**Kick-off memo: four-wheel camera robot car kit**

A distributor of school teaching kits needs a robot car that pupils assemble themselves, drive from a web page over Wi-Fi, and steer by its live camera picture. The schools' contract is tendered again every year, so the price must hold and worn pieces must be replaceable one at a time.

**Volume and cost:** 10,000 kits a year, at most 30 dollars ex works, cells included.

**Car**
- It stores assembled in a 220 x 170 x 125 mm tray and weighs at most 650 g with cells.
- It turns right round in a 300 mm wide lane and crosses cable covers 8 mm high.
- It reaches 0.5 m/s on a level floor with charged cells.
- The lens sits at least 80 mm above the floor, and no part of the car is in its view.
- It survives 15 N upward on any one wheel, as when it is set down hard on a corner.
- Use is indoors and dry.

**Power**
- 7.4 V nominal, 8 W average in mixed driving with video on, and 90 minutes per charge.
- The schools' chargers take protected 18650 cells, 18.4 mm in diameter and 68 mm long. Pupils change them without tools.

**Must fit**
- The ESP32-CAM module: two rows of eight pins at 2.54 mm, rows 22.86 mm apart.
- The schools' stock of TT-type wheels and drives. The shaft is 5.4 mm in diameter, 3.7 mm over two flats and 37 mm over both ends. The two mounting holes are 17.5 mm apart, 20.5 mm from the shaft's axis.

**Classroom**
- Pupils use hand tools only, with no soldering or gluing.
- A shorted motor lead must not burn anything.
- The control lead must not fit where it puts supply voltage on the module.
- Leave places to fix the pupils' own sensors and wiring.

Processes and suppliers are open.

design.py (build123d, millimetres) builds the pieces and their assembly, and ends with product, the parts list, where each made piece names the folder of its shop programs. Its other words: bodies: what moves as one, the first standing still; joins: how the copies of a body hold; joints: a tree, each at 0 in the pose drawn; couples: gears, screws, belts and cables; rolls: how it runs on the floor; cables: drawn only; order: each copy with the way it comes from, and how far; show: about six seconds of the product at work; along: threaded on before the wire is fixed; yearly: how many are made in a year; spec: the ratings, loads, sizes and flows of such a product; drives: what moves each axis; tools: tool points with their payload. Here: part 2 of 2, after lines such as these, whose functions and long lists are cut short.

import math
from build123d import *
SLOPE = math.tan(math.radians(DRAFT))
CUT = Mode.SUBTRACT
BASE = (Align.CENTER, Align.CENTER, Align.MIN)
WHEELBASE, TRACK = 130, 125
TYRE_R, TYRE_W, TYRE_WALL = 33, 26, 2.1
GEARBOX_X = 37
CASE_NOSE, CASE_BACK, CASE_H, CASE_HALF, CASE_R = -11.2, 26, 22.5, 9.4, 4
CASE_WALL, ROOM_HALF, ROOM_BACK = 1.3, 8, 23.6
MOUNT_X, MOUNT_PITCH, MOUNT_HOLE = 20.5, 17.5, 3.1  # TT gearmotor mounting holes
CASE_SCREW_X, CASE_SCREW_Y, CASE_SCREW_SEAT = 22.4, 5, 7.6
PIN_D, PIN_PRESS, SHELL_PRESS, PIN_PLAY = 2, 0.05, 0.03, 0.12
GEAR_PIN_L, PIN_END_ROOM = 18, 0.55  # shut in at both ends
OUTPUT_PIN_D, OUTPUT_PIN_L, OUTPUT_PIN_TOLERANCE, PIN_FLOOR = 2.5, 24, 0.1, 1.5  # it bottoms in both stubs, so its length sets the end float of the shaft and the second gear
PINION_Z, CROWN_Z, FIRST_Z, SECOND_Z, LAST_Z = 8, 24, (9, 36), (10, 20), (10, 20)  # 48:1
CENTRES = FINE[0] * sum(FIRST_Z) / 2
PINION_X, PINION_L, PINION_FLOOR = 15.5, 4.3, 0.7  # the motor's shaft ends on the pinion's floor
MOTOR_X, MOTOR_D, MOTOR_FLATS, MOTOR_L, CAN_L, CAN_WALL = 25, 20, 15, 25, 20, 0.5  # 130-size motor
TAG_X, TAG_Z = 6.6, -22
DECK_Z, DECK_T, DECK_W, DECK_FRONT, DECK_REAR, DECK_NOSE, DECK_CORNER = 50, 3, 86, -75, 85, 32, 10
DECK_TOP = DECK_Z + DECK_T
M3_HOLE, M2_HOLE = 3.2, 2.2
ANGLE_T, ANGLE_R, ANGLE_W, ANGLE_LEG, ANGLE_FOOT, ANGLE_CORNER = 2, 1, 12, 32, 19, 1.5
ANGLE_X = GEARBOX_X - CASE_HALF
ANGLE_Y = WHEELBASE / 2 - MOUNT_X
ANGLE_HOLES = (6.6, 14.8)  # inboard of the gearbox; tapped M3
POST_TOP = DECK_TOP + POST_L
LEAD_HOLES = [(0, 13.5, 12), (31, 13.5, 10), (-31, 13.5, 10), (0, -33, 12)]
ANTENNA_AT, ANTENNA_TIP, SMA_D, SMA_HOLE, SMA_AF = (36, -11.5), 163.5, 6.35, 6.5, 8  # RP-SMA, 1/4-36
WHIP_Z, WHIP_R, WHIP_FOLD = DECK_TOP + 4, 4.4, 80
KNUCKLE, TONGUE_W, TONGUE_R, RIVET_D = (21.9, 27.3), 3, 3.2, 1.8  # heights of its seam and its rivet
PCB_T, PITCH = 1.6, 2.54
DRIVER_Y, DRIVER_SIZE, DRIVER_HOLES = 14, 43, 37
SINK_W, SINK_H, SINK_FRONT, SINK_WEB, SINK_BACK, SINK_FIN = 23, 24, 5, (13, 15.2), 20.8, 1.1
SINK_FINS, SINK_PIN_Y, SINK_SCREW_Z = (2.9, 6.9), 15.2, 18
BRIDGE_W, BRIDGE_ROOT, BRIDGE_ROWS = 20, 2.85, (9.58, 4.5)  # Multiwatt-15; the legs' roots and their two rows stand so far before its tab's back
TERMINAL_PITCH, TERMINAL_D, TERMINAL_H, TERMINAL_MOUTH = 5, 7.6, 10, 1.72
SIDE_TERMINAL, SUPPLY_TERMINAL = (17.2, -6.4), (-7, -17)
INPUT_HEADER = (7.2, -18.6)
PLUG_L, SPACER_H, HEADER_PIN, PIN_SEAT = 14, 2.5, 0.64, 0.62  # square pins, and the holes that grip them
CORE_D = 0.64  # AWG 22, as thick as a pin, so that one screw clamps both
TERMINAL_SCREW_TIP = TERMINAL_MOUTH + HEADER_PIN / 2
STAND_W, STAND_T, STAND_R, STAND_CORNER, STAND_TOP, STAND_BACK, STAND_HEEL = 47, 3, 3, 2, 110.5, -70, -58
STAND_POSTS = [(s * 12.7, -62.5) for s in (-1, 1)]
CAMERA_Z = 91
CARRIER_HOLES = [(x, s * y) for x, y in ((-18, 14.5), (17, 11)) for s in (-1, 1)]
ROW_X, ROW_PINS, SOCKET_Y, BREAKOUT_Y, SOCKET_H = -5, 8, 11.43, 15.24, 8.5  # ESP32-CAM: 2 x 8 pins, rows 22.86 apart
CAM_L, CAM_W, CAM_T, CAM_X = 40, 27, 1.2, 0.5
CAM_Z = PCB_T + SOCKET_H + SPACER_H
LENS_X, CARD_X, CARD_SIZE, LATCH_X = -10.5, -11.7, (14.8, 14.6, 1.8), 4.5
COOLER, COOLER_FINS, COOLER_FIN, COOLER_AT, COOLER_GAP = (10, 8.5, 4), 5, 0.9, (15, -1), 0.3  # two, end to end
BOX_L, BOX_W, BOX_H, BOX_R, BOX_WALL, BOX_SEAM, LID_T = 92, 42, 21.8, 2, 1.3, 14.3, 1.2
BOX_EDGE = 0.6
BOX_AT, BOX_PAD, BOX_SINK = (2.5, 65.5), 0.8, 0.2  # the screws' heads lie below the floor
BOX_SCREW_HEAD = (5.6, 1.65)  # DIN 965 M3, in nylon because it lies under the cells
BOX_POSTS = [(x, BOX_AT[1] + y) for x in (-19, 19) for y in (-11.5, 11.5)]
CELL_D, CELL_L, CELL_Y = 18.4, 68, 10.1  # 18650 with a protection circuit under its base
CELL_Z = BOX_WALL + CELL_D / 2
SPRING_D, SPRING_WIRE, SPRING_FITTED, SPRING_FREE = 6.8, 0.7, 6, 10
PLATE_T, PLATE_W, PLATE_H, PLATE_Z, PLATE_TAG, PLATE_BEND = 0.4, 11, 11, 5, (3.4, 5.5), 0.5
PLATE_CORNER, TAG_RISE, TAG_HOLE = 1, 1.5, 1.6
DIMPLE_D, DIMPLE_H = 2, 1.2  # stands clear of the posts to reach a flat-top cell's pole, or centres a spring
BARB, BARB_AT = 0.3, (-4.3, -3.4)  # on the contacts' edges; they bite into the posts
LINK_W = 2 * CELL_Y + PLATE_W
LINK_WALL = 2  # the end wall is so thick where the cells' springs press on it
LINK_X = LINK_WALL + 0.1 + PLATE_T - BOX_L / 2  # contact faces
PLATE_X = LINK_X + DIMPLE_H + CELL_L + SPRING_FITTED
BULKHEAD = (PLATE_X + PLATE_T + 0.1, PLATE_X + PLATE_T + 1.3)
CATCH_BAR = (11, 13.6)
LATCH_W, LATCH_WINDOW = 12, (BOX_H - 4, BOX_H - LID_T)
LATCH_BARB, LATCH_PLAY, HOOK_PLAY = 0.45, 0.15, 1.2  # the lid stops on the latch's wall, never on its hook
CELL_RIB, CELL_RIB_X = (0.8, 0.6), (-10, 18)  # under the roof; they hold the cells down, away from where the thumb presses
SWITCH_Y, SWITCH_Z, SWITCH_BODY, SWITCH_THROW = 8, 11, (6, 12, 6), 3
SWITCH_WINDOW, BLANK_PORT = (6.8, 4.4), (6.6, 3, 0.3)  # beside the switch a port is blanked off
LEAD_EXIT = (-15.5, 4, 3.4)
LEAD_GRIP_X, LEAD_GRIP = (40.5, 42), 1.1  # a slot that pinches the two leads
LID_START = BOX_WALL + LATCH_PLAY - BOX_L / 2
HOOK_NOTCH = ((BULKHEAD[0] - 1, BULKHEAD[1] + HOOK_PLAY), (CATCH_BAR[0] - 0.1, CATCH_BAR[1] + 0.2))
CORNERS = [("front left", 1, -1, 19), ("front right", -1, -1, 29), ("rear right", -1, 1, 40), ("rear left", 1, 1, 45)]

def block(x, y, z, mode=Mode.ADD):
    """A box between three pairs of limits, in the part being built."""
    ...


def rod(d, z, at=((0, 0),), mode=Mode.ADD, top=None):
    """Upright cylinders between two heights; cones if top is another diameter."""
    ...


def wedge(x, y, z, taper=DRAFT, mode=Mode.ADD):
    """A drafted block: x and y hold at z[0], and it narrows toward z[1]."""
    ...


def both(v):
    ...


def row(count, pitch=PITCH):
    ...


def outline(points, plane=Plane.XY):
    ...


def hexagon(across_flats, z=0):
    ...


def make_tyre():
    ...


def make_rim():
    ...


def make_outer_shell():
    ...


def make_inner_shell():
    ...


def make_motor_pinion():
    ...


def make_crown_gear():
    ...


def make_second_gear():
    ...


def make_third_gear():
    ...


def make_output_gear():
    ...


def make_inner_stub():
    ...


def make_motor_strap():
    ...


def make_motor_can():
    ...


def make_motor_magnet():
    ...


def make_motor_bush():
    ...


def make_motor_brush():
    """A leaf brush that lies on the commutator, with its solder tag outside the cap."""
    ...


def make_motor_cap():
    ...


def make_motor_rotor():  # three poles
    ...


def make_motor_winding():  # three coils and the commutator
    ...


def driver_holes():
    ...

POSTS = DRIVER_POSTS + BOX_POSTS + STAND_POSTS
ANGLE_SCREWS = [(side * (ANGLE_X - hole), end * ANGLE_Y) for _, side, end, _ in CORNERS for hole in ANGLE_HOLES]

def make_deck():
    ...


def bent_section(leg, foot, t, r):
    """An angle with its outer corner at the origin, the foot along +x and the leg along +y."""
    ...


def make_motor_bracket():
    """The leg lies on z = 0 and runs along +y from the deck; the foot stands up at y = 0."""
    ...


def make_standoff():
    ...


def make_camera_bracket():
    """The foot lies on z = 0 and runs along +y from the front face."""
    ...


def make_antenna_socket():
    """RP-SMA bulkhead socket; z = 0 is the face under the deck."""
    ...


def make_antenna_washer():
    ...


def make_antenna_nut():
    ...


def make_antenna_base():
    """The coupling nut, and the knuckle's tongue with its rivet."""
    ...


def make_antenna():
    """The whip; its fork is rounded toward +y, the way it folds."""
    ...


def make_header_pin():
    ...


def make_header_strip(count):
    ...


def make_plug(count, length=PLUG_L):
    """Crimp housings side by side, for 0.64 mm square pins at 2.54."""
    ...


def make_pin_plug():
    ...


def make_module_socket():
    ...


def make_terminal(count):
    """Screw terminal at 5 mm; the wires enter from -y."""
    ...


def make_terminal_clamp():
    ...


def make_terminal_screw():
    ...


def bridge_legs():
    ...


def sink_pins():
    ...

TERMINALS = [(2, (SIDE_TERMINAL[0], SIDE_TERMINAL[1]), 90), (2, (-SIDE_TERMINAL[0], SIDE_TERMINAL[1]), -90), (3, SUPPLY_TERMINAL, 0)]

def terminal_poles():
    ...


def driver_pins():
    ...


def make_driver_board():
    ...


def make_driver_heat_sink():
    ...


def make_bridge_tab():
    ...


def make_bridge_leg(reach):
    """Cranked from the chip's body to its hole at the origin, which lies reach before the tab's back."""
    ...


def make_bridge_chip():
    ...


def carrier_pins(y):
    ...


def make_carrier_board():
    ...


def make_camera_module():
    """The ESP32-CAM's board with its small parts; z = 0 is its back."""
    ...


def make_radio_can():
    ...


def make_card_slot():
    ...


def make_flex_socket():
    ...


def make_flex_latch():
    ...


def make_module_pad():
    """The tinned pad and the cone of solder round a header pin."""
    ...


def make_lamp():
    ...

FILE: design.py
def make_camera():
    """OV2640 head; z = 0 is its back."""
    with BuildPart() as camera:
        block(both(4.25), both(4.25), (0, 2.2))
        rod(8, (2.2, 4.2))
        rod(6.4, (4.2, 4.6))
        rod(7, (4.6, 5.8))
        with PolarLocations(3.6, 6):
            with Locations((0, 0, 5.5)):
                Cylinder(0.6, 0.6, mode=CUT)
        rod(2.6, (5, 5.8), top=4.4, mode=CUT)
    return camera.part


def make_lens():
    with BuildPart() as lens:
        with BuildSketch(Plane.XZ):
            with BuildLine():
                Polyline((0, 5.55), (0, 5), (1.3, 5))
                RadiusArc((0, 5.55), (1.3, 5), 1.85)
            make_face()
        revolve(axis=Axis.Z)
    return lens.part


def make_camera_flex():
    high, low, start = CAM_T + CARD_SIZE[2] + 0.3, CAM_T + 0.9, LENS_X + 4.25
    with BuildPart() as flex:
        line = [(start, high), (-2.5, high), (0.5, low), (LATCH_X, low)]
        extrude(outline(line + [(x, z + 0.2) for x, z in line[::-1]], Plane.XZ), amount=3, both=True)
        block((LATCH_X - 3.3, LATCH_X), both(6.25), (low, low + 0.2))
    return flex.part


def cooler_section():
    width, _, height = COOLER
    with BuildSketch() as shape:
        Rectangle(width, 1, align=(Align.CENTER, Align.MIN))
        with Locations(*[(x, 0) for x in row(COOLER_FINS, (width - COOLER_FIN) / (COOLER_FINS - 1))]):
            Rectangle(COOLER_FIN, height, align=(Align.CENTER, Align.MIN))
        fillet(shape.vertices().group_by(Axis.Y)[-1], 0.4)
    return shape.sketch


def make_module_heat_sink():
    with BuildPart() as sink:
        extrude(cooler_section(), amount=COOLER[1])
    return sink.part


# ================================================================ battery box

def box_section(inset=0.0, floor=0.0, roof=0.0):
    """The box seen from its end: widest at the lid's seam."""
    half = BOX_W / 2 - inset
    low, high = half - (BOX_SEAM - floor) * SLOPE, half - (BOX_H - roof - BOX_SEAM) * SLOPE
    with BuildSketch() as shape:
        add(outline([(-low, floor), (low, floor), (half, BOX_SEAM), (high, BOX_H - roof), (-high, BOX_H - roof), (-half, BOX_SEAM)]))
        fillet(shape.vertices().filter_by(lambda v: abs(v.Y - BOX_SEAM) > 0.01), max(BOX_R - inset, 0.6))
    return Plane.YZ * shape.sketch


def box_holes():
    return [(x - BOX_AT[0], y - BOX_AT[1]) for x, y in BOX_POSTS]


def catch_core():
    """The window under the bar that holds the lid's hook, open through the floor."""
    with BuildPart() as core:
        wedge((BULKHEAD[0] - 0.8, BULKHEAD[1] + 0.8), both(2.2), (-0.5, CATCH_BAR[0]), 1.5)
    return core.part


def make_battery_box():
    end, floor = BOX_L / 2, BOX_WALL
    inside = end - BOX_WALL
    with BuildPart() as room:
        extrude(box_section(BOX_WALL, floor, -5), amount=end, both=True)
        block(both(end), both(BOX_W), (BOX_SEAM, BOX_H + 5))
        wedge(both(inside + 0.1), both(BOX_W), (BOX_H + 1, 0), mode=Mode.INTERSECT)
    with BuildPart() as box:
        extrude(box_section(), amount=end, both=True)
        block((0, end), both(BOX_W), (BOX_SEAM, BOX_H), CUT)
        fillet(box.faces().sort_by(Axis.X)[0].edges() + box.faces().sort_by(Axis.X)[-1].edges().sort_by(Axis.Z)[:-1], BOX_EDGE)
        extrude(Pos(X=end) * box_section(BOX_WALL + 0.15, floor, LID_T), amount=-3)  # this end stands inside the lid
        add(room.part, mode=CUT)
        rod(8, (-BOX_PAD, 0), box_holes(), top=10.5)
        # the inside
        wedge(BULKHEAD, both(BOX_W / 2 - 0.6), (floor, BOX_SEAM - 0.1))
        wedge((LINK_X + 3, PLATE_X - 3), both(0.65), (floor, 9))  # between the cells
        for face, way, edges in ((LINK_X, 1, [(y, s) for y, s in zip(both(LINK_W / 2), both(1))]), (PLATE_X, -1, [(y + s * PLATE_W / 2, s) for y in both(CELL_Y) for s in both(1)])):
            for y, s in edges:  # a post with a groove for each edge of a contact
                wedge((face - way * 1.2, face + way * 0.9), (y - s * 2, y + s * 1.1), (floor, PLATE_Z + 3))
                block((face - way * (PLATE_T + 0.05), face), (y - s * 2.5, y + s * 0.05), (PLATE_Z, PLATE_Z + 3), CUT)
        wedge((-inside - 0.5, LINK_WALL - end + 0.05), both(BOX_W / 2 - BOX_WALL + 0.2), (floor, LATCH_WINDOW[0] - 1))
        wedge((-inside - 0.5, LINK_X + 0.4), both(LINK_W / 2), (floor, PLATE_Z))  # the ledge that the link stands on
        add(catch_core(), mode=CUT)
        wedge((BULKHEAD[0] - 1, BULKHEAD[1] + 1), both(2.2), (BOX_SEAM, CATCH_BAR[1]), 5, CUT)
        depth, width, height = SWITCH_BODY
        for s in both(1):  # the switch's cradle
            wedge((inside - depth, inside + 0.5), (SWITCH_Y + s * (width / 2 + 0.02), SWITCH_Y + s * (width / 2 + 1.3)), (floor, SWITCH_Z + 1))
            wedge((inside - depth, inside + 0.5), (SWITCH_Y + s * 2.4, SWITCH_Y + s * 3.6), (floor, SWITCH_Z - height / 2))
        for s in both(1):
            wedge(LEAD_GRIP_X, (LEAD_EXIT[0] + s * LEAD_GRIP / 2, LEAD_EXIT[0] + s * (LEAD_GRIP / 2 + 2)), (floor, LEAD_EXIT[1] + 2.5))
        block((inside - 0.5, end), [SWITCH_Y + v for v in both(SWITCH_WINDOW[0] / 2)], [SWITCH_Z + v for v in both(SWITCH_WINDOW[1] / 2)], CUT)
        with BuildSketch(Plane.YZ.shift_origin((0, 0, SWITCH_Z)).offset(end)):
            RectangleRounded(*BLANK_PORT[:2], 0.8)
        extrude(amount=-BLANK_PORT[2], mode=CUT)
        block((-end, -inside + 0.3), both(LATCH_W / 2), LATCH_WINDOW, CUT)
        with Locations((end, *LEAD_EXIT[:2])):
            Cylinder(LEAD_EXIT[2] / 2, 4, rotation=(0, 90, 0), mode=CUT)
        rod(M3_HOLE, (-BOX_PAD, floor), box_holes(), CUT)
        head_d, head_h = BOX_SCREW_HEAD
        seat = floor - BOX_SINK - head_h
        rod(3, (seat, seat + (head_d - 2.8) / 2), box_holes(), CUT, top=head_d + 0.2)
        rod(head_d + 0.2, (seat + (head_d - 2.8) / 2, floor), box_holes(), CUT, top=head_d + 0.3)
    return box.part


def make_battery_lid():
    start, end, under = LID_START, BOX_L / 2, BOX_H - LID_T
    with BuildPart() as lid:
        extrude(box_section(), amount=end, both=True)
        wedge((start, end), both(BOX_W), (BOX_SEAM, BOX_H + 1), mode=Mode.INTERSECT)
        fillet(lid.faces().sort_by(Axis.X)[-1].edges().sort_by(Axis.Z)[1:], BOX_EDGE)
        extrude(box_section(BOX_WALL, BOX_WALL, LID_T), amount=end, both=True, mode=CUT)
        top, tip, catch = LATCH_WINDOW[1] - LATCH_PLAY, LATCH_WINDOW[1] + LATCH_BARB, -end - LATCH_PLAY
        tongue = outline([(start + 1.4, under + 0.5), (start, under + 0.5), (start, top), (catch, top), (catch - 0.15, tip), (catch - 0.35, tip), (-end - 1.2, top - 0.3),
                          (-end - 1.2, top - 1.5), (start + 1.4, top - 1.5)], Plane.XZ)
        extrude(tongue, amount=LATCH_W / 2 - 0.3, both=True)
        for s in both(1):  # bevelled, so that it passes between the cells while it is pressed down
            extrude(outline([(s * (LATCH_W / 2 - 2), top - 1.5), (s * LATCH_W / 2, top - 1.5), (s * LATCH_W / 2, top - 0.2)], Plane.YZ), amount=end + 2, dir=(-1, 0, 0), mode=CUT)
        wedge((BULKHEAD[0] - 0.8, HOOK_NOTCH[0][1] + 2.4), both(0.75), (under, CATCH_BAR[0] - 2))  # hook
        block(HOOK_NOTCH[0], both(1), HOOK_NOTCH[1], CUT)
        for x in CELL_RIB_X:
            wedge([x + v for v in both(CELL_RIB[0] / 2)], both(CELL_Y + 5), (under, under - CELL_RIB[1]), 5)
        for k in range(4):  # thumb grip
            block((-37 + 1.4 * k, -36.3 + 1.4 * k), both(3.6 - k), (BOX_H, BOX_H + 0.25))
    return lid.part


def barb(half_width):
    """A saw tooth on a contact's +x edge, from the foot up; its ramp leads in."""
    return [(half_width, BARB_AT[0]), (half_width + BARB, BARB_AT[1]), (half_width, BARB_AT[1])]


def contact_blank(width):
    with BuildSketch() as blank:
        RectangleRounded(width, PLATE_H, PLATE_CORNER)
        for s in both(1):
            add(outline([(s * x, y) for x, y in barb(width / 2)][::s]))
    return blank.sketch


def dimples(places, plane):
    """Embossed through a contact whose face lies in the plane."""
    with Locations(plane):
        with Locations(*places):
            Cone(DIMPLE_D / 2 + DIMPLE_H, DIMPLE_D / 2, DIMPLE_H, align=BASE)
            with Locations((0, 0, -PLATE_T)):
                Cone(DIMPLE_D / 2 + DIMPLE_H, DIMPLE_D / 2, DIMPLE_H, align=BASE, mode=CUT)


def make_link_plate():
    """Joins the two cells; z = 0 is its back."""
    with BuildPart() as plate:
        extrude(contact_blank(LINK_W), amount=PLATE_T)
        dimples([(x, 0) for x in both(CELL_Y)], Plane.XY.offset(PLATE_T))
    return plate.part


def make_contact_plate():
    """z = 0 is the face toward the cell; the solder tag is bent up at +y."""
    width, length = PLATE_TAG
    with BuildPart() as plate:
        extrude(contact_blank(PLATE_W), amount=PLATE_T)
        dimples([(0, 0)], Plane.YX)
        corner = Plane((0, PLATE_H / 2 + TAG_RISE, 0), x_dir=(0, -1, 0), z_dir=(-1, 0, 0))
        extrude(corner * bent_section(length, 2, PLATE_T, PLATE_BEND), amount=width / 2, both=True)
        with Locations((0, PLATE_H / 2 + TAG_RISE, length - width / 2)):
            Cylinder(TAG_HOLE / 2, 2, rotation=(90, 0, 0), mode=CUT)
    return plate.part


def make_cell_spring():
    with BuildPart() as spring:
        rod(SPRING_D, (0, SPRING_FITTED))
        rod(SPRING_D - 2 * SPRING_WIRE, (0, SPRING_FITTED), mode=CUT)
    return spring.part


def make_cell():
    with BuildPart() as cell:
        rod(CELL_D, (0, CELL_L - 1.2))
        chamfer(cell.edges().filter_by(GeomType.CIRCLE), 0.4)
        rod(6.6, (CELL_L - 1.2, CELL_L))
    return cell.part


def make_switch():
    """Slide switch; its face lies at x = 0, its tags point to -x."""
    depth, width, height = SWITCH_BODY
    with BuildPart() as switch:
        block((-depth, 0), both(width / 2), both(height / 2))
        block((-2, 0), both(1.55 + SWITCH_THROW / 2), both(1.55), CUT)
        block((-2, -1), both(3.05 + SWITCH_THROW / 2), both(2.05), CUT)
        for y in row(3, 4):
            block((-depth - 2.5, -depth), (y - 0.2, y + 0.2), both(0.9))
    return switch.part


def make_switch_knob():
    with BuildPart() as knob:
        block((-1.95, 1.9), both(1.5), both(1.5))
        block((-1.95, -1.05), both(3.05), both(2))
        for y in row(3, 0.9):
            block((1.7, 1.9), (y - 0.15, y + 0.15), both(1.5), CUT)
    return knob.part


# ================================================================ standard fasteners

def pan_screw(d, length, head_d, head_h, point=False):
    with BuildPart() as screw:
        rod(head_d, (0, head_h))
        fillet(screw.edges().group_by(Axis.Z)[-1], head_h * 0.55)
        tip = 0.8 * d if point else 0.12 * d
        rod(d, (tip - length, 0))
        rod(0.2 * d if point else 0.76 * d, (-length, tip - length), top=d)
        for x, y in ((0.27 * head_d, 0.06 * head_d), (0.06 * head_d, 0.27 * head_d)):
            block(both(x), both(y), (head_h * 0.45, head_h), CUT)
    return screw.part


def make_countersunk_screw():
    with BuildPart() as screw:
        head_d, head_h = BOX_SCREW_HEAD
        rim = (head_d - 3) / 2 - head_h
        rod(3, (-8, -head_h))
        rod(3, (-head_h, rim), top=head_d)
        rod(head_d, (rim, 0))
        for x, y in ((1.4, 0.3), (0.3, 1.4)):
            block(both(x), both(y), (-1.1, 0), CUT)
    return screw.part


def hex_nut(d, across_flats, height):
    with BuildPart() as nut:
        extrude(hexagon(across_flats), amount=height)
        r, c = across_flats / 2, across_flats * 0.1
        revolve(outline([(d / 2, 0), (r, 0), (r + c, c * 0.6), (r + c, height - c * 0.6), (r, height), (d / 2, height)], Plane.XZ), axis=Axis.Z, mode=Mode.INTERSECT)
    return nut.part


def dowel(d, length):
    with BuildPart() as pin:
        rod(d, (0, length))
        chamfer(pin.edges().filter_by(GeomType.CIRCLE), d / 10)
    return pin.part


# ================================================================ places

FLIP = Rot(180, 0, 0)
DRIVES = [Plane((side * GEARBOX_X, end * WHEELBASE / 2, TYRE_R), x_dir=(0, -end, 0), z_dir=(side, 0, 0)).location for _, side, end, _ in CORNERS]
MOTOR = Plane((MOTOR_X, 0, 0), x_dir=(0, 1, 0), z_dir=(-1, 0, 0)).location
MOTORS = [d * MOTOR for d in DRIVES]
STAGES = [-LAST_Z[1] / LAST_Z[0], -SECOND_Z[1] / SECOND_Z[0], -FIRST_Z[1] / FIRST_Z[0], -CROWN_Z / PINION_Z]


def turned(stage, x=0.0, inner=Location()):
    """The four places of what turns with that stage of the gearing; stage 0 is the wheel."""
    return [d * Pos(X=x) * inner * Rot(Z=c[3] * math.prod(STAGES[:stage]) % 360) for d, c in zip(DRIVES, CORNERS)]


WHEELS = [w * Pos(Z=TRACK / 2 - GEARBOX_X) for w in turned(0)]
ROTORS = turned(4, inner=MOTOR)
BOLTS = [d * Pos(MOUNT_X, y) for d in DRIVES for y in both(MOUNT_PITCH / 2)]
BRACKETS = [Plane((side * ANGLE_X, end * ANGLE_Y, DECK_Z), x_dir=(0, side, 0), z_dir=(-side, 0, 0)).location for _, side, end, _ in CORNERS]
DRIVER = Pos(0, DRIVER_Y, POST_TOP)
DRIVER_FACE = DRIVER * Pos(Z=PCB_T)
CARRIER = Pos(0, STAND_BACK - STAND_T, CAMERA_Z) * Rot(90, 0, 0)
CAM = CARRIER * Pos(Z=CAM_Z)
HEAD = CAM * Pos(LENS_X, 0, CAM_T + CARD_SIZE[2])
BOX = Pos(*BOX_AT, POST_TOP + BOX_PAD)
SWITCH = BOX * Pos(BOX_L / 2 - BOX_WALL - 0.05, SWITCH_Y, SWITCH_Z)
ALONG_X = Rot(0, 90, 0)
POWER_HOLES = CARRIER * Pos(ROW_X - 3 * PITCH, -BREAKOUT_Y)  # the 5 V pair is soldered into the lower row's first two holes
SIGNAL_PLUGS = [DRIVER_FACE * Pos(*INPUT_HEADER, SPACER_H), CARRIER * Pos(ROW_X, -BREAKOUT_Y, -SPACER_H) * FLIP]
PIN_PLUGS = [DRIVER_FACE * Pos(x, y - TERMINAL_D / 2 - 0.6, TERMINAL_MOUTH) * Rot(90, 0, 0) for x, y, _ in terminal_poles()[-2:]]

if __name__ == "__main__":
    screw_m3, bolt_m3, screw_m2 = pan_screw(3, 8, 5.6, 2.4), pan_screw(3, 30, 5.6, 2.4), pan_screw(2, 10, 4, 1.6)
    copies = lambda piece, places: [place * piece for place in places]
    assembly = Compound(children=[
        Pos(Z=DECK_Z) * make_deck(),  # Deck-1
        *copies(make_tyre(), WHEELS),  # Tyre
        *copies(make_rim(), WHEELS),  # Rim
        *copies(make_outer_shell(), DRIVES),  # Outer shell
        *copies(make_inner_shell(), [d * FLIP for d in DRIVES]),  # Inner shell
        *copies(make_output_gear(), turned(0)),  # Output gear
        *copies(make_inner_stub(), [w * FLIP for w in turned(0)]),  # Inner stub
        *copies(dowel(OUTPUT_PIN_D, OUTPUT_PIN_L), [w * Pos(Z=-OUTPUT_PIN_L / 2) for w in turned(0)]),  # Output pin
        *copies(dowel(PIN_D, GEAR_PIN_L), [d * Pos(CENTRES, 0, -ROOM_HALF) for d in DRIVES]),  # Gear pin
        *copies(make_third_gear(), turned(1, CENTRES)),  # Third gear
        *copies(make_second_gear(), turned(2)),  # Second gear
        *copies(make_crown_gear(), turned(3, CENTRES)),  # Crown gear
        *copies(make_motor_pinion(), [r * Pos(Z=MOTOR_X - PINION_X - PINION_L) for r in ROTORS]),  # Motor pinion
        *copies(make_motor_can(), MOTORS),  # Motor can
        *copies(make_motor_cap(), MOTORS),  # Motor cap
        *copies(make_motor_magnet(), [m * Rot(Z=a) for m in MOTORS for a in (0, 180)]),  # Motor magnet
        *copies(make_motor_bush(), [m * Pos(Z=z) for m in MOTORS for z in (-CAN_WALL, -MOTOR_L - 0.4)]),  # Motor bush
        *copies(make_motor_brush(), [m * Pos(Z=TAG_Z) * Rot(Y=a) for m in MOTORS for a in (0, 180)]),  # Motor brush
        *copies(make_motor_rotor(), ROTORS),  # Motor rotor
        *copies(make_motor_winding(), ROTORS),  # Motor winding
        *copies(make_motor_strap(), DRIVES),  # Motor strap
        *copies(pan_screw(2, 14, 3.8, 1.66, point=True), [d * Pos(CASE_SCREW_X, y, CASE_SCREW_SEAT) for d in DRIVES for y in both(CASE_SCREW_Y)]),  # Case screw
        *copies(make_motor_bracket(), BRACKETS),  # Motor bracket
        *copies(bolt_m3, [b * Pos(Z=CASE_HALF) for b in BOLTS]),  # Motor bolt
        *copies(hex_nut(3, 5.5, 2.4), [b * Pos(Z=-CASE_HALF - ANGLE_T) * FLIP for b in BOLTS]),  # Motor nut
        *copies(screw_m3, [Pos(x, y, DECK_TOP) for x, y in ANGLE_SCREWS]),  # Bracket screw
        *copies(make_standoff(), [Pos(x, y, DECK_TOP) for x, y in POSTS]),  # Standoff
        *copies(screw_m3, [Pos(x, y, DECK_Z) * FLIP for x, y in POSTS]),  # Standoff screw
        Pos(*ANTENNA_AT, DECK_Z) * make_antenna_socket(),  # Antenna socket-1
        Pos(*ANTENNA_AT, DECK_TOP) * make_antenna_washer(),  # Antenna washer-1
        Pos(*ANTENNA_AT, DECK_TOP + 0.6) * make_antenna_nut(),  # Antenna nut-1
        Pos(*ANTENNA_AT, WHIP_Z) * make_antenna_base(),  # Antenna base-1
        Pos(*ANTENNA_AT, WHIP_Z) * make_antenna(),  # Antenna-1
        DRIVER * make_driver_board(),  # Driver board-1
        *copies(screw_m3, [DRIVER_FACE * Pos(x, y) for x, y in driver_holes()]),  # Driver screw
        DRIVER_FACE * make_driver_heat_sink(),  # Driver heat sink-1
        *copies(dowel(PIN_D, 8), [DRIVER_FACE * Pos(x, y, -3.5) for x, y in sink_pins()]),  # Sink pin
        DRIVER_FACE * make_bridge_chip(),  # Bridge chip-1
        DRIVER_FACE * make_bridge_tab(),  # Bridge tab-1
        *copies(make_bridge_leg(BRIDGE_ROWS[0]), [DRIVER_FACE * Pos(x, y) for x, y in bridge_legs()[::2]]),  # Bridge front leg
        *copies(make_bridge_leg(BRIDGE_ROWS[1]), [DRIVER_FACE * Pos(x, y) for x, y in bridge_legs()[1::2]]),  # Bridge back leg
        DRIVER_FACE * Pos(0, SINK_WEB[0] - 1.6, SINK_SCREW_Z) * Rot(90, 0, 0) * pan_screw(3, 6, 5.6, 2.4),  # Sink screw-1
        *copies(make_terminal(2), [DRIVER_FACE * Pos(*at) * Rot(Z=turn) for _, at, turn in TERMINALS[:2]]),  # Motor terminal
        DRIVER_FACE * Pos(*SUPPLY_TERMINAL) * make_terminal(3),  # Supply terminal-1
        *copies(make_terminal_clamp(), [DRIVER_FACE * Pos(x, y) * Rot(Z=turn) for x, y, turn in terminal_poles()]),  # Terminal clamp
        *copies(make_terminal_screw(), [DRIVER_FACE * Pos(x, y) * Rot(Z=turn) for x, y, turn in terminal_poles()]),  # Terminal screw
        DRIVER_FACE * Pos(*INPUT_HEADER) * make_header_strip(4),  # Driver header-1
        *copies(make_header_pin(), [DRIVER_FACE * Pos(x, y) for x, y in driver_pins()] + [CARRIER * Pos(x, y) * FLIP for x, y in carrier_pins(BREAKOUT_Y)[2:]]
                + [CAM * Pos(x, y) * FLIP for x, y in carrier_pins(SOCKET_Y)]),  # Header pin
        CARRIER * Pos(ROW_X + PITCH, -BREAKOUT_Y) * FLIP * make_header_strip(ROW_PINS - 2),  # Short header-1
        *copies(make_header_strip(ROW_PINS), [at * Pos(ROW_X, y) * FLIP for at, y in ((CARRIER, BREAKOUT_Y), (CAM, -SOCKET_Y), (CAM, SOCKET_Y))]),  # Camera header
        *copies(make_plug(4), SIGNAL_PLUGS),  # Signal plug
        *copies(make_pin_plug(), PIN_PLUGS),  # Pin plug
        Pos(0, STAND_BACK - STAND_T, POST_TOP) * make_camera_bracket(),  # Camera bracket-1
        *copies(screw_m3, [Pos(x, y, POST_TOP + STAND_T) for x, y in STAND_POSTS]),  # Foot screw
        CARRIER * make_carrier_board(),  # Carrier board-1
        *copies(make_module_socket(), [CARRIER * Pos(ROW_X, y, PCB_T) for y in both(SOCKET_Y)]),  # Module socket
        *copies(screw_m2, [CARRIER * Pos(x, y, PCB_T) for x, y in CARRIER_HOLES]),  # Carrier screw

        *copies(hex_nut(2, 4, 1.6), [CARRIER * Pos(x, y, -STAND_T) * FLIP * Rot(Z=30) for x, y in CARRIER_HOLES]),  # Carrier nut
        CAM * make_camera_module(),  # Camera module-1
        CAM * make_radio_can(),  # Radio can-1
        CAM * make_card_slot(),  # Card slot-1
        CAM * make_flex_socket(),  # Flex socket-1
        CAM * make_flex_latch(),  # Flex latch-1
        *copies(make_module_pad(), [CAM * Pos(x, y, CAM_T) for x, y in carrier_pins(SOCKET_Y)]),  # Module pad
        CAM * make_lamp(),  # Lamp-1
        CAM * make_camera_flex(),  # Camera flex-1
        HEAD * make_camera(),  # Camera-1
        HEAD * make_lens(),  # Lens-1
        *copies(make_module_heat_sink(), [CAM * Pos(COOLER_AT[0], COOLER_AT[1] + COOLER[1] / 2 + y, CAM_T) * Rot(90, 0, 0) for y in row(2, COOLER[1] + COOLER_GAP)]),  # Module heat sink
        BOX * make_battery_box(),  # Battery box-1
        BOX * make_battery_lid(),  # Battery lid-1
        *copies(make_countersunk_screw(), [BOX * Pos(x, y, BOX_WALL - BOX_SINK) for x, y in box_holes()]),  # Box screw
        BOX * Pos(LINK_X - PLATE_T, 0, CELL_Z) * Plane.YZ.location * make_link_plate(),  # Link plate-1
        *copies(make_contact_plate(), [BOX * Plane.YZ.shift_origin((0, y, CELL_Z)).offset(PLATE_X).location for y in both(CELL_Y)]),  # Contact plate
        *copies(make_cell_spring(), [BOX * Pos(x, y, CELL_Z) * ALONG_X for x, y in ((PLATE_X - SPRING_FITTED, -CELL_Y), (LINK_X, CELL_Y))]),  # Cell spring
        *copies(make_cell(), [BOX * Pos(x, y, CELL_Z) * Rot(Y=turn) for x, y, turn in ((PLATE_X - SPRING_FITTED, -CELL_Y, -90), (LINK_X + SPRING_FITTED, CELL_Y, 90))]),  # Cell
        SWITCH * make_switch(),  # Switch-1
        SWITCH * Pos(Y=SWITCH_THROW / 2) * make_switch_knob(),  # Switch knob-1
    ])


# ================================================================ wiring

def lead(d, colour, *points, widest=20):
    """A wire on the chassis along straight legs, each corner rounded by the widest arc that its two legs have room for."""
    spots = [Vector(p) for p in points]
    legs = [b - a for a, b in zip(spots, spots[1:])]
    turns = [0, *(math.tan(math.radians(u.get_angle(v)) / 2) for u, v in zip(legs, legs[1:])), 0]
    room = [0.96 * leg.length / (a + b) for leg, a, b in zip(legs, turns, turns[1:])]
    through = [(spots[0], legs[0])]
    for k, corner in enumerate(spots[1:-1], 1):
        reach = turns[k] * min(room[k - 1], room[k], widest)
        through += [(corner - legs[k - 1].normalized() * reach, legs[k - 1]), (corner + legs[k].normalized() * reach, legs[k])][:1 + (reach > 0.01)]
    through.append((spots[-1], legs[-1]))
    return {"d": d, "finish": colour + " plastic", "through": [["chassis", list(p), list(way.normalized())] for p, way in through]}


def at(place, x=0.0, y=0.0, z=0.0):
    return tuple((place * Pos(x, y, z)).position)


def stripped(end, pole, turn, offset):
    """A lead's bare end, from its sheath to under a terminal's screw."""
    under = DRIVER_FACE * Pos(*pole) * Rot(Z=turn)
    wire = lead(CORE_D, "", end, at(under, offset, -2, TERMINAL_MOUTH), at(under, offset, 1.2, TERMINAL_MOUTH), widest=0.8)
    return {**wire, "finish": "copper"}


def motor_leads():
    """From each solder tag through the hole under the driver, in a loop of slack round its rear post, and into the side terminal; like tags share a pole."""
    leads = []
    for (_, side, end, _), drive in zip(CORNERS, DRIVES):
        for sign, colour in ((1, "red"), (-1, "black")):
            tag = at(drive, MOTOR_X - TAG_Z, sign * (TAG_X + 0.5), -MOTOR_FLATS / 2 - 0.3)
            layer = sign + 1 + (end > 0)  # the loops lie one above another, the one for the foremost pole lowest
            x, y, level = side * (2.3 + 1.4 * end), LEAD_HOLES[0][1] - 1 + 1.7 * end - 0.9 * sign, DECK_TOP + 5 + 1.5 * layer
            pole = (side * SIDE_TERMINAL[0], SIDE_TERMINAL[1] + sign * TERMINAL_PITCH / 2)
            mouth = at(DRIVER_FACE, pole[0] + side * (TERMINAL_D / 2 - 0.6), pole[1] + end * 0.7, TERMINAL_MOUTH + 0.4)
            sag, out = (side * 16, tag[1] - end * (6.5 - 3.5 * end) - sign, 38 + (tag[2] - TYRE_R) / 4), side * (34.2 - 1.5 * layer)
            leads.append(lead(1.3, colour, tag, (side * 24, tag[1], tag[2]), sag, (x, y, sag[2] + 5), (x, y, level), (side * (8 + layer), 43 - layer, level), (side * (30 - 1.5 * layer), 42 - layer, level),
                              (out, mouth[1], DECK_TOP + 5), (out, *mouth[1:]), mouth, widest=6.5))
            leads.append(stripped(mouth, pole, side * 90, side * end * CORE_D / 2))
    return leads


def battery_leads():
    poles = [p[:2] for p in terminal_poles()[-3:]]
    plus, minus = (at(DRIVER_FACE, x + dx, y - TERMINAL_D / 2 - 0.4, z) for (x, y), dx, z in zip(poles, (0, -0.7), (TERMINAL_MOUTH + 0.4, 3.4)))
    tag = lambda y: at(BOX, PLATE_X + PLATE_TAG[1] - PLATE_TAG[0] / 2, y, CELL_Z + PLATE_H / 2 + TAG_RISE - PLATE_T)
    leg = lambda y, z: at(SWITCH, -SWITCH_BODY[0] - 2, y, z)
    leads = [lead(1.4, "red", tag(CELL_Y), at(BOX, 35.5, 10.8, 14.5), leg(4, 0.9))]
    for colour, dz, inside, finish in (("red", -0.75, [leg(0, -0.9), at(BOX, 36, 6, 3)], [(plus[0], -19, 58.5), (plus[0], -18, plus[2]), plus]),
                                       ("black", 0.75, [tag(-CELL_Y)], [(minus[0] - 2.3, -19, 62), (minus[0] - 2, -16.5, 74), (minus[0], -10.5, 73.6), minus])):
        y, z = LEAD_EXIT[0], LEAD_EXIT[1] + dz
        leads.append(lead(1.4, colour, *inside, at(BOX, BULKHEAD[1] + 1.2, y, z), at(BOX, LEAD_GRIP_X[0] + 0.5, y, z), at(BOX, BOX_L / 2 + 1.5, y, z), at(BOX, BOX_L / 2 + 9.5, y - 3, z - 1),
                          (51, 34, 65 + dz), (38, 17, 54.6 + dz), (12, 1, 54.8 + dz), (6, -13, 58 + dz), *finish))
    return leads + [stripped(plus, poles[0], 0, 0), stripped(minus, poles[1], 0, -CORE_D)]


def camera_leads():
    leads = []
    for colour, plug, u in zip(("brown", "red"), PIN_PLUGS, row(2)[::-1]):
        start, finish = at(plug, z=10), at(POWER_HOLES, u)
        leads.append(lead(1.3, colour, start, (start[0], -28 - u, start[2]), (17 - u, -31 - u, 69 + u), (12 - u, -46 + u, 61 + u), (finish[0], -46, finish[2] - 2), (finish[0], -54, finish[2]), finish))
    for colour, u in zip(("purple", "grey", "white", "black"), row(4)):
        start, finish = at(SIGNAL_PLUGS[0], u, z=PLUG_L - 2), at(SIGNAL_PLUGS[1], u, z=PLUG_L - 2)
        leads.append(lead(1.3, colour, start, (start[0], start[1], 95.5), (6.5 + u * 0.55, -23, 95), (2 + u * 0.55, -40, 77), (finish[0], -52, finish[2]), finish))
    socket, (x, y, _) = at(CAM, CAM_X + 14.5, -7, -2.5), LEAD_HOLES[3]
    leads.append(lead(1.1, "black", socket, (26, -79.5, 81), (26, -62, 79), (20, -46, 57), (x + 1, y - 2, 58.5), (x + 1, y + 1, 45.5), (25, -3, 47), (36, 0.5, 35.5),
                      (*ANTENNA_AT, 35.5), (*ANTENNA_AT, DECK_Z - 5), widest=10))
    return leads


# ================================================================ product

def names(piece, *numbers):
    return [f"{piece}-{n}" for n in numbers]


def span(piece, first, last):
    return names(piece, *range(first, last + 1))


def put(copies, way, travel, **more):
    return {"put": copies, "from": list(way), "travel": travel, **more}


def made(folder, material, finish, **more):
    return {"folder": folder, "material": material, "finish": finish, **more}


def bought(name, finish, material, grams, **more):
    return {"bought": name, "finish": finish, "material": material, "grams": grams, **more}


def thread(male, d, pitch, start, end):
    return {"male": male, "d": d, "pitch": pitch, "from": start, "to": end}


UP, DOWN, FRONT, BACK = (0, 0, 1), (0, 0, -1), (0, -1, 0), (0, 1, 0)
ANODISED = "#161618 paint"
YELLOW, WHITE, BLACK = "#f7d80c plastic", "#f2f0e8 plastic", "#1c1c1e plastic"
MOTOR_UNIT = "130-size brushed DC motor 6 V 1.5 W, 9600 rpm, knurled shaft"
CAM_UNIT = "ESP32-CAM module 5 V 1.5 W with OV2640 camera and GND/R reset"
BRIDGE_UNIT, TERMINAL_UNIT, HEADER_UNIT = "L298N dual H-bridge 46 V 2 A, Multiwatt-15", "screw terminal block 5 mm 10 A", "pin header 2.54 mm 3 A"
SWITCH_UNIT, ANTENNA_UNIT, SMA_PITCH = "slide switch 12 V 5 A", "2.4 GHz whip antenna 2 dBi, RP-SMA, with friction hinge", 25.4 / 36

bodies, joints, couples, drives, joins, drive_steps, wheel_steps = {"chassis": ["Deck-1"]}, [], [], [], [], [], []
for n, ((corner, side, end, _), drive) in enumerate(zip(CORNERS, DRIVES), 1):
    one, two = (lambda piece: f"{piece}-{n}"), (lambda piece: names(piece, 2 * n - 1, 2 * n))
    out, inward, behind = (side, 0, 0), (-side, 0, 0), (0, -end, 0)
    train = [(corner, 0, ["Output gear", "Inner stub", "Output pin", "Rim", "Tyre"]), (f"{corner} third gear", CENTRES, ["Third gear"]), (f"{corner} second gear", 0, ["Second gear"]),
             (f"{corner} crown gear", CENTRES, ["Crown gear"]), (f"{corner} rotor", MOTOR_X, ["Motor pinion", "Motor rotor", "Motor winding"])]
    for name, x, parts in train:
        bodies[name] = [one(p) for p in parts]
        joints.append({"name": name, "type": "hinge", "on": "chassis", "moves": name, "at": list(at(drive, x)), "axis": [0, side * end, 0] if x == MOTOR_X else [1, 0, 0]})
    couples += [{"follows": b[0], "drive": a[0], "ratio": ratio, "between": [one(b[2][0]), one(a[2][0])]} for a, b, ratio in zip(train, train[1:], STAGES)]
    # torque and speed are the gearmotor's at 6 V, which is about what full cells leave after the bridge's drop
    drives.append({"joint": corner, "by": [one("Motor can"), one("Motor rotor")], "rated": 0.03, "peak": 0.08, "speed": 1200, "brake": False})
    joins += [[one(a), one(b), how] for a, b, how in (("Gear pin", "Inner shell", "press"), ("Output pin", "Inner stub", "press"), ("Output pin", "Output gear", "press"), ("Motor pinion", "Motor rotor", "press"),
                                                      ("Rim", "Output gear", "press"), ("Tyre", "Rim", "press"), ("Motor strap", "Outer shell", "snap"), ("Motor strap", "Inner shell", "snap"))]
    drive_steps += [{"group": f"{corner} drive", "steps": [
        {"put": [one("Inner shell")]}, put([one("Gear pin")], out, 25), put([one("Inner stub")], out, 25), put([one("Output pin")], out, 25), put([one("Crown gear")], out, 25), put([one("Second gear")], out, 25),
        {"group": f"{corner} motor", "steps": [{"put": [one("Motor can"), one("Motor cap"), one("Motor rotor"), one("Motor winding"), *two("Motor magnet"), *two("Motor bush"), *two("Motor brush")]},
                                               put([one("Motor pinion")], (0, end, 0), 10)]},
        put([f"@{corner} motor"], out, 30), put([one("Third gear")], out, 20), put([one("Output gear")], out, 20), put([one("Outer shell")], out, 30), put(two("Case screw"), out, 25),
        put([one("Motor strap")], behind, 30), put(two("Motor bolt"), out, 40), put([one("Motor bracket")], inward, 30), put(two("Motor nut"), inward, 15)]},
        put([f"@{corner} drive"], DOWN, 40), put(two("Bracket screw"), UP, 30)]
    wheel_steps += [{"group": f"{corner} wheel", "steps": [{"put": [one("Rim")]}, put([one("Tyre")], out, 30)]}, put([f"@{corner} wheel"], out, 30)]

bodies.update(switch=["Switch knob-1"], whip=["Antenna-1"])
joints.append({"name": "whip", "type": "hinge", "on": "chassis", "moves": "whip", "at": [*ANTENNA_AT, WHIP_Z + KNUCKLE[1]], "axis": [-1, 0, 0], "range": [0, WHIP_FOLD], "holds_by": ["Antenna-1", "Antenna base-1"]})
joints.append({"name": "switch", "type": "slide", "on": "chassis", "moves": "switch", "at": list(at(SWITCH)), "axis": [0, -1, 0], "range": [0, SWITCH_THROW], "holds_by": ["Switch knob-1", "Switch-1"]})
legs = [*span("Bridge front leg", 1, 8), *span("Bridge back leg", 1, 7)]
joins += [[c, "Driver board-1", "solder"] for c in [*legs, *span("Sink pin", 1, 2), *span("Terminal clamp", 1, 7), *span("Header pin", 1, 4)]]
joins += [[c, "Carrier board-1", "solder"] for c in [*span("Module socket", 1, 2), *span("Header pin", 5, 18)]]
joins += [[c, "Camera module-1", "solder"] for c in span("Header pin", 19, 34)]
joins += [[c, "Driver heat sink-1", "press"] for c in span("Sink pin", 1, 2)]
grips = [("Driver header-1", 1, 4), ("Short header-1", 5, 10), *((f"Camera header-{k}", 8 * k + 3, 8 * k + 10) for k in range(1, 4)), ("Signal plug-1", 1, 4), ("Signal plug-2", 5, 8),
         ("Module socket-1", 19, 26), ("Module socket-2", 27, 34)]
joins += [[pin, body, "press"] for body, first, last in grips for pin in span("Header pin", first, last)]
joins += [[c, "Camera module-1", "glue"] for c in span("Module heat sink", 1, 2)]
joins += [["Battery lid-1", "Battery box-1", "snap"], ["Switch-1", "Battery box-1", "glue"], ["Cell spring-1", "Contact plate-1", "solder"], ["Cell spring-2", "Link plate-1", "solder"],
          *([c, "Battery box-1", "press"] for c in ("Link plate-1", "Contact plate-1", "Contact plate-2"))]

product = {
    "name": "ESP32-CAM four-wheel camera robot car",
    "yearly": 10000,
    "pieces": {
        "Deck": made("deck", "acrylic", "#0c0c0e plastic"),
        "Camera bracket": made("camera_bracket", "acrylic", "#0c0c0e plastic"),
        "Motor bracket": made("motor_bracket", "steel DC01", "blackened steel", threads=[thread(False, 3, 0.5, [0, 0, z], [0, ANGLE_T, z]) for z in ANGLE_HOLES]),
        "Standoff": made("standoff", "brass C360", "brass"),
        "Tyre": made("tyre", "rubber NR", "#2b2b2d rubber"),
        "Rim": made("rim", "ABS", YELLOW),
        "Outer shell": made("outer_shell", "ABS", YELLOW),
        "Inner shell": made("inner_shell", "ABS", YELLOW),
        "Motor pinion": made("motor_pinion", "PA6", WHITE),
        "Crown gear": made("crown_gear", "acetal (POM)", WHITE),
        "Second gear": made("second_gear", "PA6", WHITE),
        "Third gear": made("third_gear", "acetal (POM)", WHITE),
        "Output gear": made("output_gear", "PA6", WHITE),
        "Inner stub": made("inner_stub", "PA6", WHITE),
        "Motor strap": made("motor_strap", "TPU", "clear", flexible=True),
        "Driver board": made("driver_board", "FR4", "#c8202a plastic"),
        "Driver heat sink": made("driver_heat_sink", "aluminium 6063-T6", ANODISED),
        "Carrier board": made("carrier_board", "FR4", "#141416 plastic"),
        "Module heat sink": made("module_heat_sink", "aluminium 6063-T6", "aluminium"),
        "Battery box": made("battery_box", "ABS", "#2a2a2c plastic"),
        "Battery lid": made("battery_lid", "ABS", "#2a2a2c plastic"),
        "Link plate": made("link_plate", "brass C260", "nickel"),
        "Contact plate": made("contact_plate", "brass C260", "nickel"),
        "Cell spring": made("cell_spring", "spring steel", "nickel"),
        "Motor can": bought(MOTOR_UNIT, "zinc steel", "steel", 5.6),
        "Motor cap": bought(MOTOR_UNIT, BLACK, "PA6", 0.8),
        "Motor magnet": bought(MOTOR_UNIT, "dark grey paint", "ferrite", 2.2),
        "Motor bush": bought(MOTOR_UNIT, "bronze", "sintered bronze", 0.2),
        "Motor brush": bought(MOTOR_UNIT, "brass", "phosphor bronze", 0.05),
        "Motor rotor": bought(MOTOR_UNIT, "steel", "steel", 4.8),
        "Motor winding": bought(MOTOR_UNIT, "copper", "copper", 2),
        "Output pin": bought(f"gear axle of drawn steel wire {OUTPUT_PIN_D} x {OUTPUT_PIN_L}, h8, length +-{OUTPUT_PIN_TOLERANCE}, polished", "steel", "steel", 0.92),
        "Gear pin": {"bought": f"ISO2338 2x{GEAR_PIN_L}"},
        "Sink pin": {"bought": "ISO2338 2x8", "finish": "tin"},
        "Case screw": {"bought": "TAPPING 2x14"},
        # the steel machine screws carry a nylon locking patch, which their names leave out
        "Motor bolt": {"bought": "ISO7045 M3x30"},
        "Motor nut": {"bought": "ISO4032 M3"},
        **{name: {"bought": "ISO7045 M3x8"} for name in ("Bracket screw", "Standoff screw", "Driver screw", "Foot screw")},
        "Sink screw": {"bought": "ISO7045 M3x6"},
        "Box screw": bought("nylon countersunk screw DIN 965 M3x8", BLACK, "PA6", 0.08, threads=[thread(True, 3, 0.5, [0, 0, -8], [0, 0, -BOX_SCREW_HEAD[1]])]),
        "Carrier screw": {"bought": "ISO7045 M2x10"},
        "Carrier nut": {"bought": "ISO4032 M2"},
        "Antenna socket": bought("RP-SMA bulkhead socket with U.FL lead", "gold", "brass", 3.5, threads=[thread(True, SMA_D, SMA_PITCH, [0, 0, 11], [0, 0, 1])]),
        "Antenna washer": bought("SMA washer 1/4 inch", "gold", "brass", 0.2),
        "Antenna nut": bought("SMA nut 1/4-36", "gold", "brass", 0.5, threads=[thread(False, SMA_D, SMA_PITCH, [0, 0, 0], [0, 0, 2.4])]),
        "Antenna": bought(ANTENNA_UNIT, "#2a2a2c plastic", "ABS", 4.5),
        "Antenna base": bought(ANTENNA_UNIT, "#2a2a2c plastic", "ABS", 3.5, threads=[thread(False, SMA_D, SMA_PITCH, [0, 0, 0], [0, 0, 4])]),
        "Bridge chip": bought(BRIDGE_UNIT, BLACK, "epoxy", 1.2),
        "Bridge tab": bought(BRIDGE_UNIT, "tin", "copper", 4.6),
        "Bridge front leg": bought(BRIDGE_UNIT, "tin", "copper", 0.04),
        "Bridge back leg": bought(BRIDGE_UNIT, "tin", "copper", 0.03),
        "Motor terminal": bought(TERMINAL_UNIT, "#1878d8 plastic", "PA6", 0.6),
        "Supply terminal": bought(TERMINAL_UNIT, "#1878d8 plastic", "PA6", 0.9),
        "Terminal clamp": bought(TERMINAL_UNIT, "nickel", "brass", 0.3, threads=[thread(False, 2.5, 0.45, [0, 0, 5.6], [0, 0, 4.2])]),
        "Terminal screw": bought("terminal screw M2.5", "nickel", "steel", 0.3, threads=[thread(True, 2.5, 0.45, [0, 0, TERMINAL_SCREW_TIP], [0, 0, 7])]),
        "Driver header": bought(HEADER_UNIT, BLACK, "PBT", 0.08),
        "Short header": bought(HEADER_UNIT, BLACK, "PBT", 0.12),
        "Camera header": bought(HEADER_UNIT, BLACK, "PBT", 0.16),
        "Header pin": bought(HEADER_UNIT, "tin", "brass", 0.04),
        "Signal plug": bought("jumper lead plug, 4-way 2.54 mm", BLACK, "PBT", 0.7),
        "Pin plug": bought("jumper lead plug, one pin", BLACK, "PBT", 0.2),
        "Module socket": bought("socket strip 1 x 8, 2.54 mm", BLACK, "PBT", 0.7),
        "Camera module": bought(CAM_UNIT, "#141416 plastic", "FR4", 4.2),
        "Radio can": bought(CAM_UNIT, "nickel", "steel", 1.2),
        "Card slot": bought(CAM_UNIT, "stainless steel", "steel", 0.6),
        "Flex socket": bought(CAM_UNIT, WHITE, "PBT", 0.3),
        "Flex latch": bought(CAM_UNIT, "#34343a plastic", "PBT", 0.05),
        "Module pad": bought(CAM_UNIT, "tin", "copper", 0.01),
        "Lamp": bought(CAM_UNIT, "#f5f0a0 plastic", "epoxy", 0.05),
        "Camera flex": bought(CAM_UNIT, "#d9782a plastic", "PET", 0.05),
        "Camera": bought(CAM_UNIT, BLACK, "PC", 0.6),
        "Lens": bought(CAM_UNIT, "#a0308c plastic", "glass", 0.005),
        "Cell": bought("protected 18650 lithium-ion cell 3.7 V 2600 mAh, button top", "#1f6fd0 plastic", "steel", 47),
        "Switch": bought(SWITCH_UNIT, "steel", "steel", 1.2),
        "Switch knob": bought(SWITCH_UNIT, BLACK, "PA6", 0.1),
    },
    "bodies": bodies,
    "joins": joins,
    "joints": joints,
    "couples": couples,
    "drives": drives,
    "rolls": {"along": [0, -1, 0], "wheels": [[c[0], f"Tyre-{n}"] for n, c in enumerate(CORNERS, 1)]},
    "tools": [{"on": "Camera-1", "at": list(at(HEAD, z=5.8)), "payload_kg": 0}],
    # 7.4 V rail, 4 A at stall: two protected 18650 cells in series, the slide switch (which cuts them off), the 1.4 mm pair, the driver's supply terminal and its 3 A resettable fuse.
    # 5 V rail, 0.5 A: the driver's 78M05, the red and brown pair, a diode on the carrier, the ESP32-CAM (0.31 A with its lamp); for programming, USB-C feeds the carrier alone through a second diode.
    # Left motors: in parallel on bridge B and the left terminal; right motors: on bridge A and the right terminal; a 1.3 mm pair to each.
    # A bridge carries 1.15 A at rated torque and up to 2 A at stall. Its own resettable fuse (1.5 A hold, 3 A trip) cuts off shorted leads, and the chip's thermal cut-out limits a long overload.
    # Direction: IO12, IO13, IO15 and IO14 through the four-wire ribbon to IN1 to IN4; tracks tie the enables to 5 V. Camera: its flex. Antenna: the coaxial lead. There are no brakes or encoders.
    "cables": motor_leads() + battery_leads() + camera_leads(),
    "order": [
        {"put": ["Deck-1"]},
        put(span("Standoff screw", 1, 10), DOWN, 20), put(span("Standoff", 1, 10), UP, 20),
        put(["Antenna socket-1"], DOWN, 20), put(["Antenna washer-1"], UP, 15), put(["Antenna nut-1"], UP, 15),
        *drive_steps,
        {"group": "driver", "steps": [
            {"put": ["Driver board-1"]},
            {"group": "bridge", "steps": [{"put": ["Driver heat sink-1"]}, put(span("Sink pin", 1, 2), DOWN, 10), put(["Bridge chip-1", "Bridge tab-1", *legs], FRONT, 20), put(["Sink screw-1"], FRONT, 20)]},
            put(["@bridge"], UP, 15),
            put(["Motor terminal-1", *span("Terminal clamp", 1, 2)], UP, 15), put(["Motor terminal-2", *span("Terminal clamp", 3, 4)], UP, 15), put(["Supply terminal-1", *span("Terminal clamp", 5, 7)], UP, 15),
            put(["Driver header-1", *span("Header pin", 1, 4)], UP, 15)]},
        put(["@driver"], UP, 30), put(span("Driver screw", 1, 4), UP, 30),
        {"group": "battery box", "steps": [
            {"put": ["Battery box-1"]}, {"put": ["Switch-1", "Switch knob-1"], "path": [[-2.2, 0, 0], [0, 0, 20]]},
            {"group": "link", "steps": [{"put": ["Link plate-1"]}, put(["Cell spring-2"], (1, 0, 0), 10)]}, put(["@link"], UP, 20),
            {"group": "minus contact", "steps": [{"put": ["Contact plate-1"]}, put(["Cell spring-1"], (-1, 0, 0), 10)]}, put(["@minus contact"], UP, 20), put(["Contact plate-2"], UP, 20)]},
        put(["@battery box"], UP, 30), put(span("Box screw", 1, 4), UP, 30),
        put(["Camera bracket-1"], UP, 20), put(span("Foot screw", 1, 2), UP, 45),
        {"group": "carrier", "steps": [{"put": ["Carrier board-1"]}, put(span("Module socket", 1, 2), FRONT, 10),
                                       put(["Short header-1", *span("Header pin", 5, 10)], BACK, 10), put(["Camera header-1", *span("Header pin", 11, 18)], BACK, 10)]},
        put(["@carrier"], FRONT, 20), put(span("Carrier screw", 1, 4), FRONT, 20), put(span("Carrier nut", 1, 4), BACK, 10),
        {"group": "module", "steps": [{"put": ["Camera module-1", "Radio can-1", "Card slot-1", "Flex socket-1", "Flex latch-1", "Lamp-1", "Camera flex-1", "Camera-1", "Lens-1", *span("Module pad", 1, 16)]},
                                      put(["Camera header-2", *span("Header pin", 19, 26)], BACK, 10), put(["Camera header-3", *span("Header pin", 27, 34)], BACK, 10), put(span("Module heat sink", 1, 2), FRONT, 10)]},
        put(["@module"], FRONT, 20),
        put(["Signal plug-2"], BACK, 10), put(["Signal plug-1"], UP, 10), put(span("Pin plug", 1, 2), FRONT, 10), put(span("Terminal screw", 1, 7), UP, 12),
        put(["Antenna base-1", "Antenna-1"], UP, 15),
        *wheel_steps,
        put(span("Cell", 1, 2), UP, 25), {"put": ["Battery lid-1"], "path": [[3, 0, 0], [0, 0, 20]]},
    ],
    "show": [{"light": True, "seconds": 0.5}, {"move": {"roll": 300}, "seconds": 2}, {"move": {"roll": -100}, "seconds": 2.5}, {"move": {"roll": 0}, "seconds": 1},
             {"move": {"switch": SWITCH_THROW}, "seconds": 0.5}],
    "spec": {"size": [151, 195, None], "grams": 550, "volts": 7.4, "watts": 8},
}
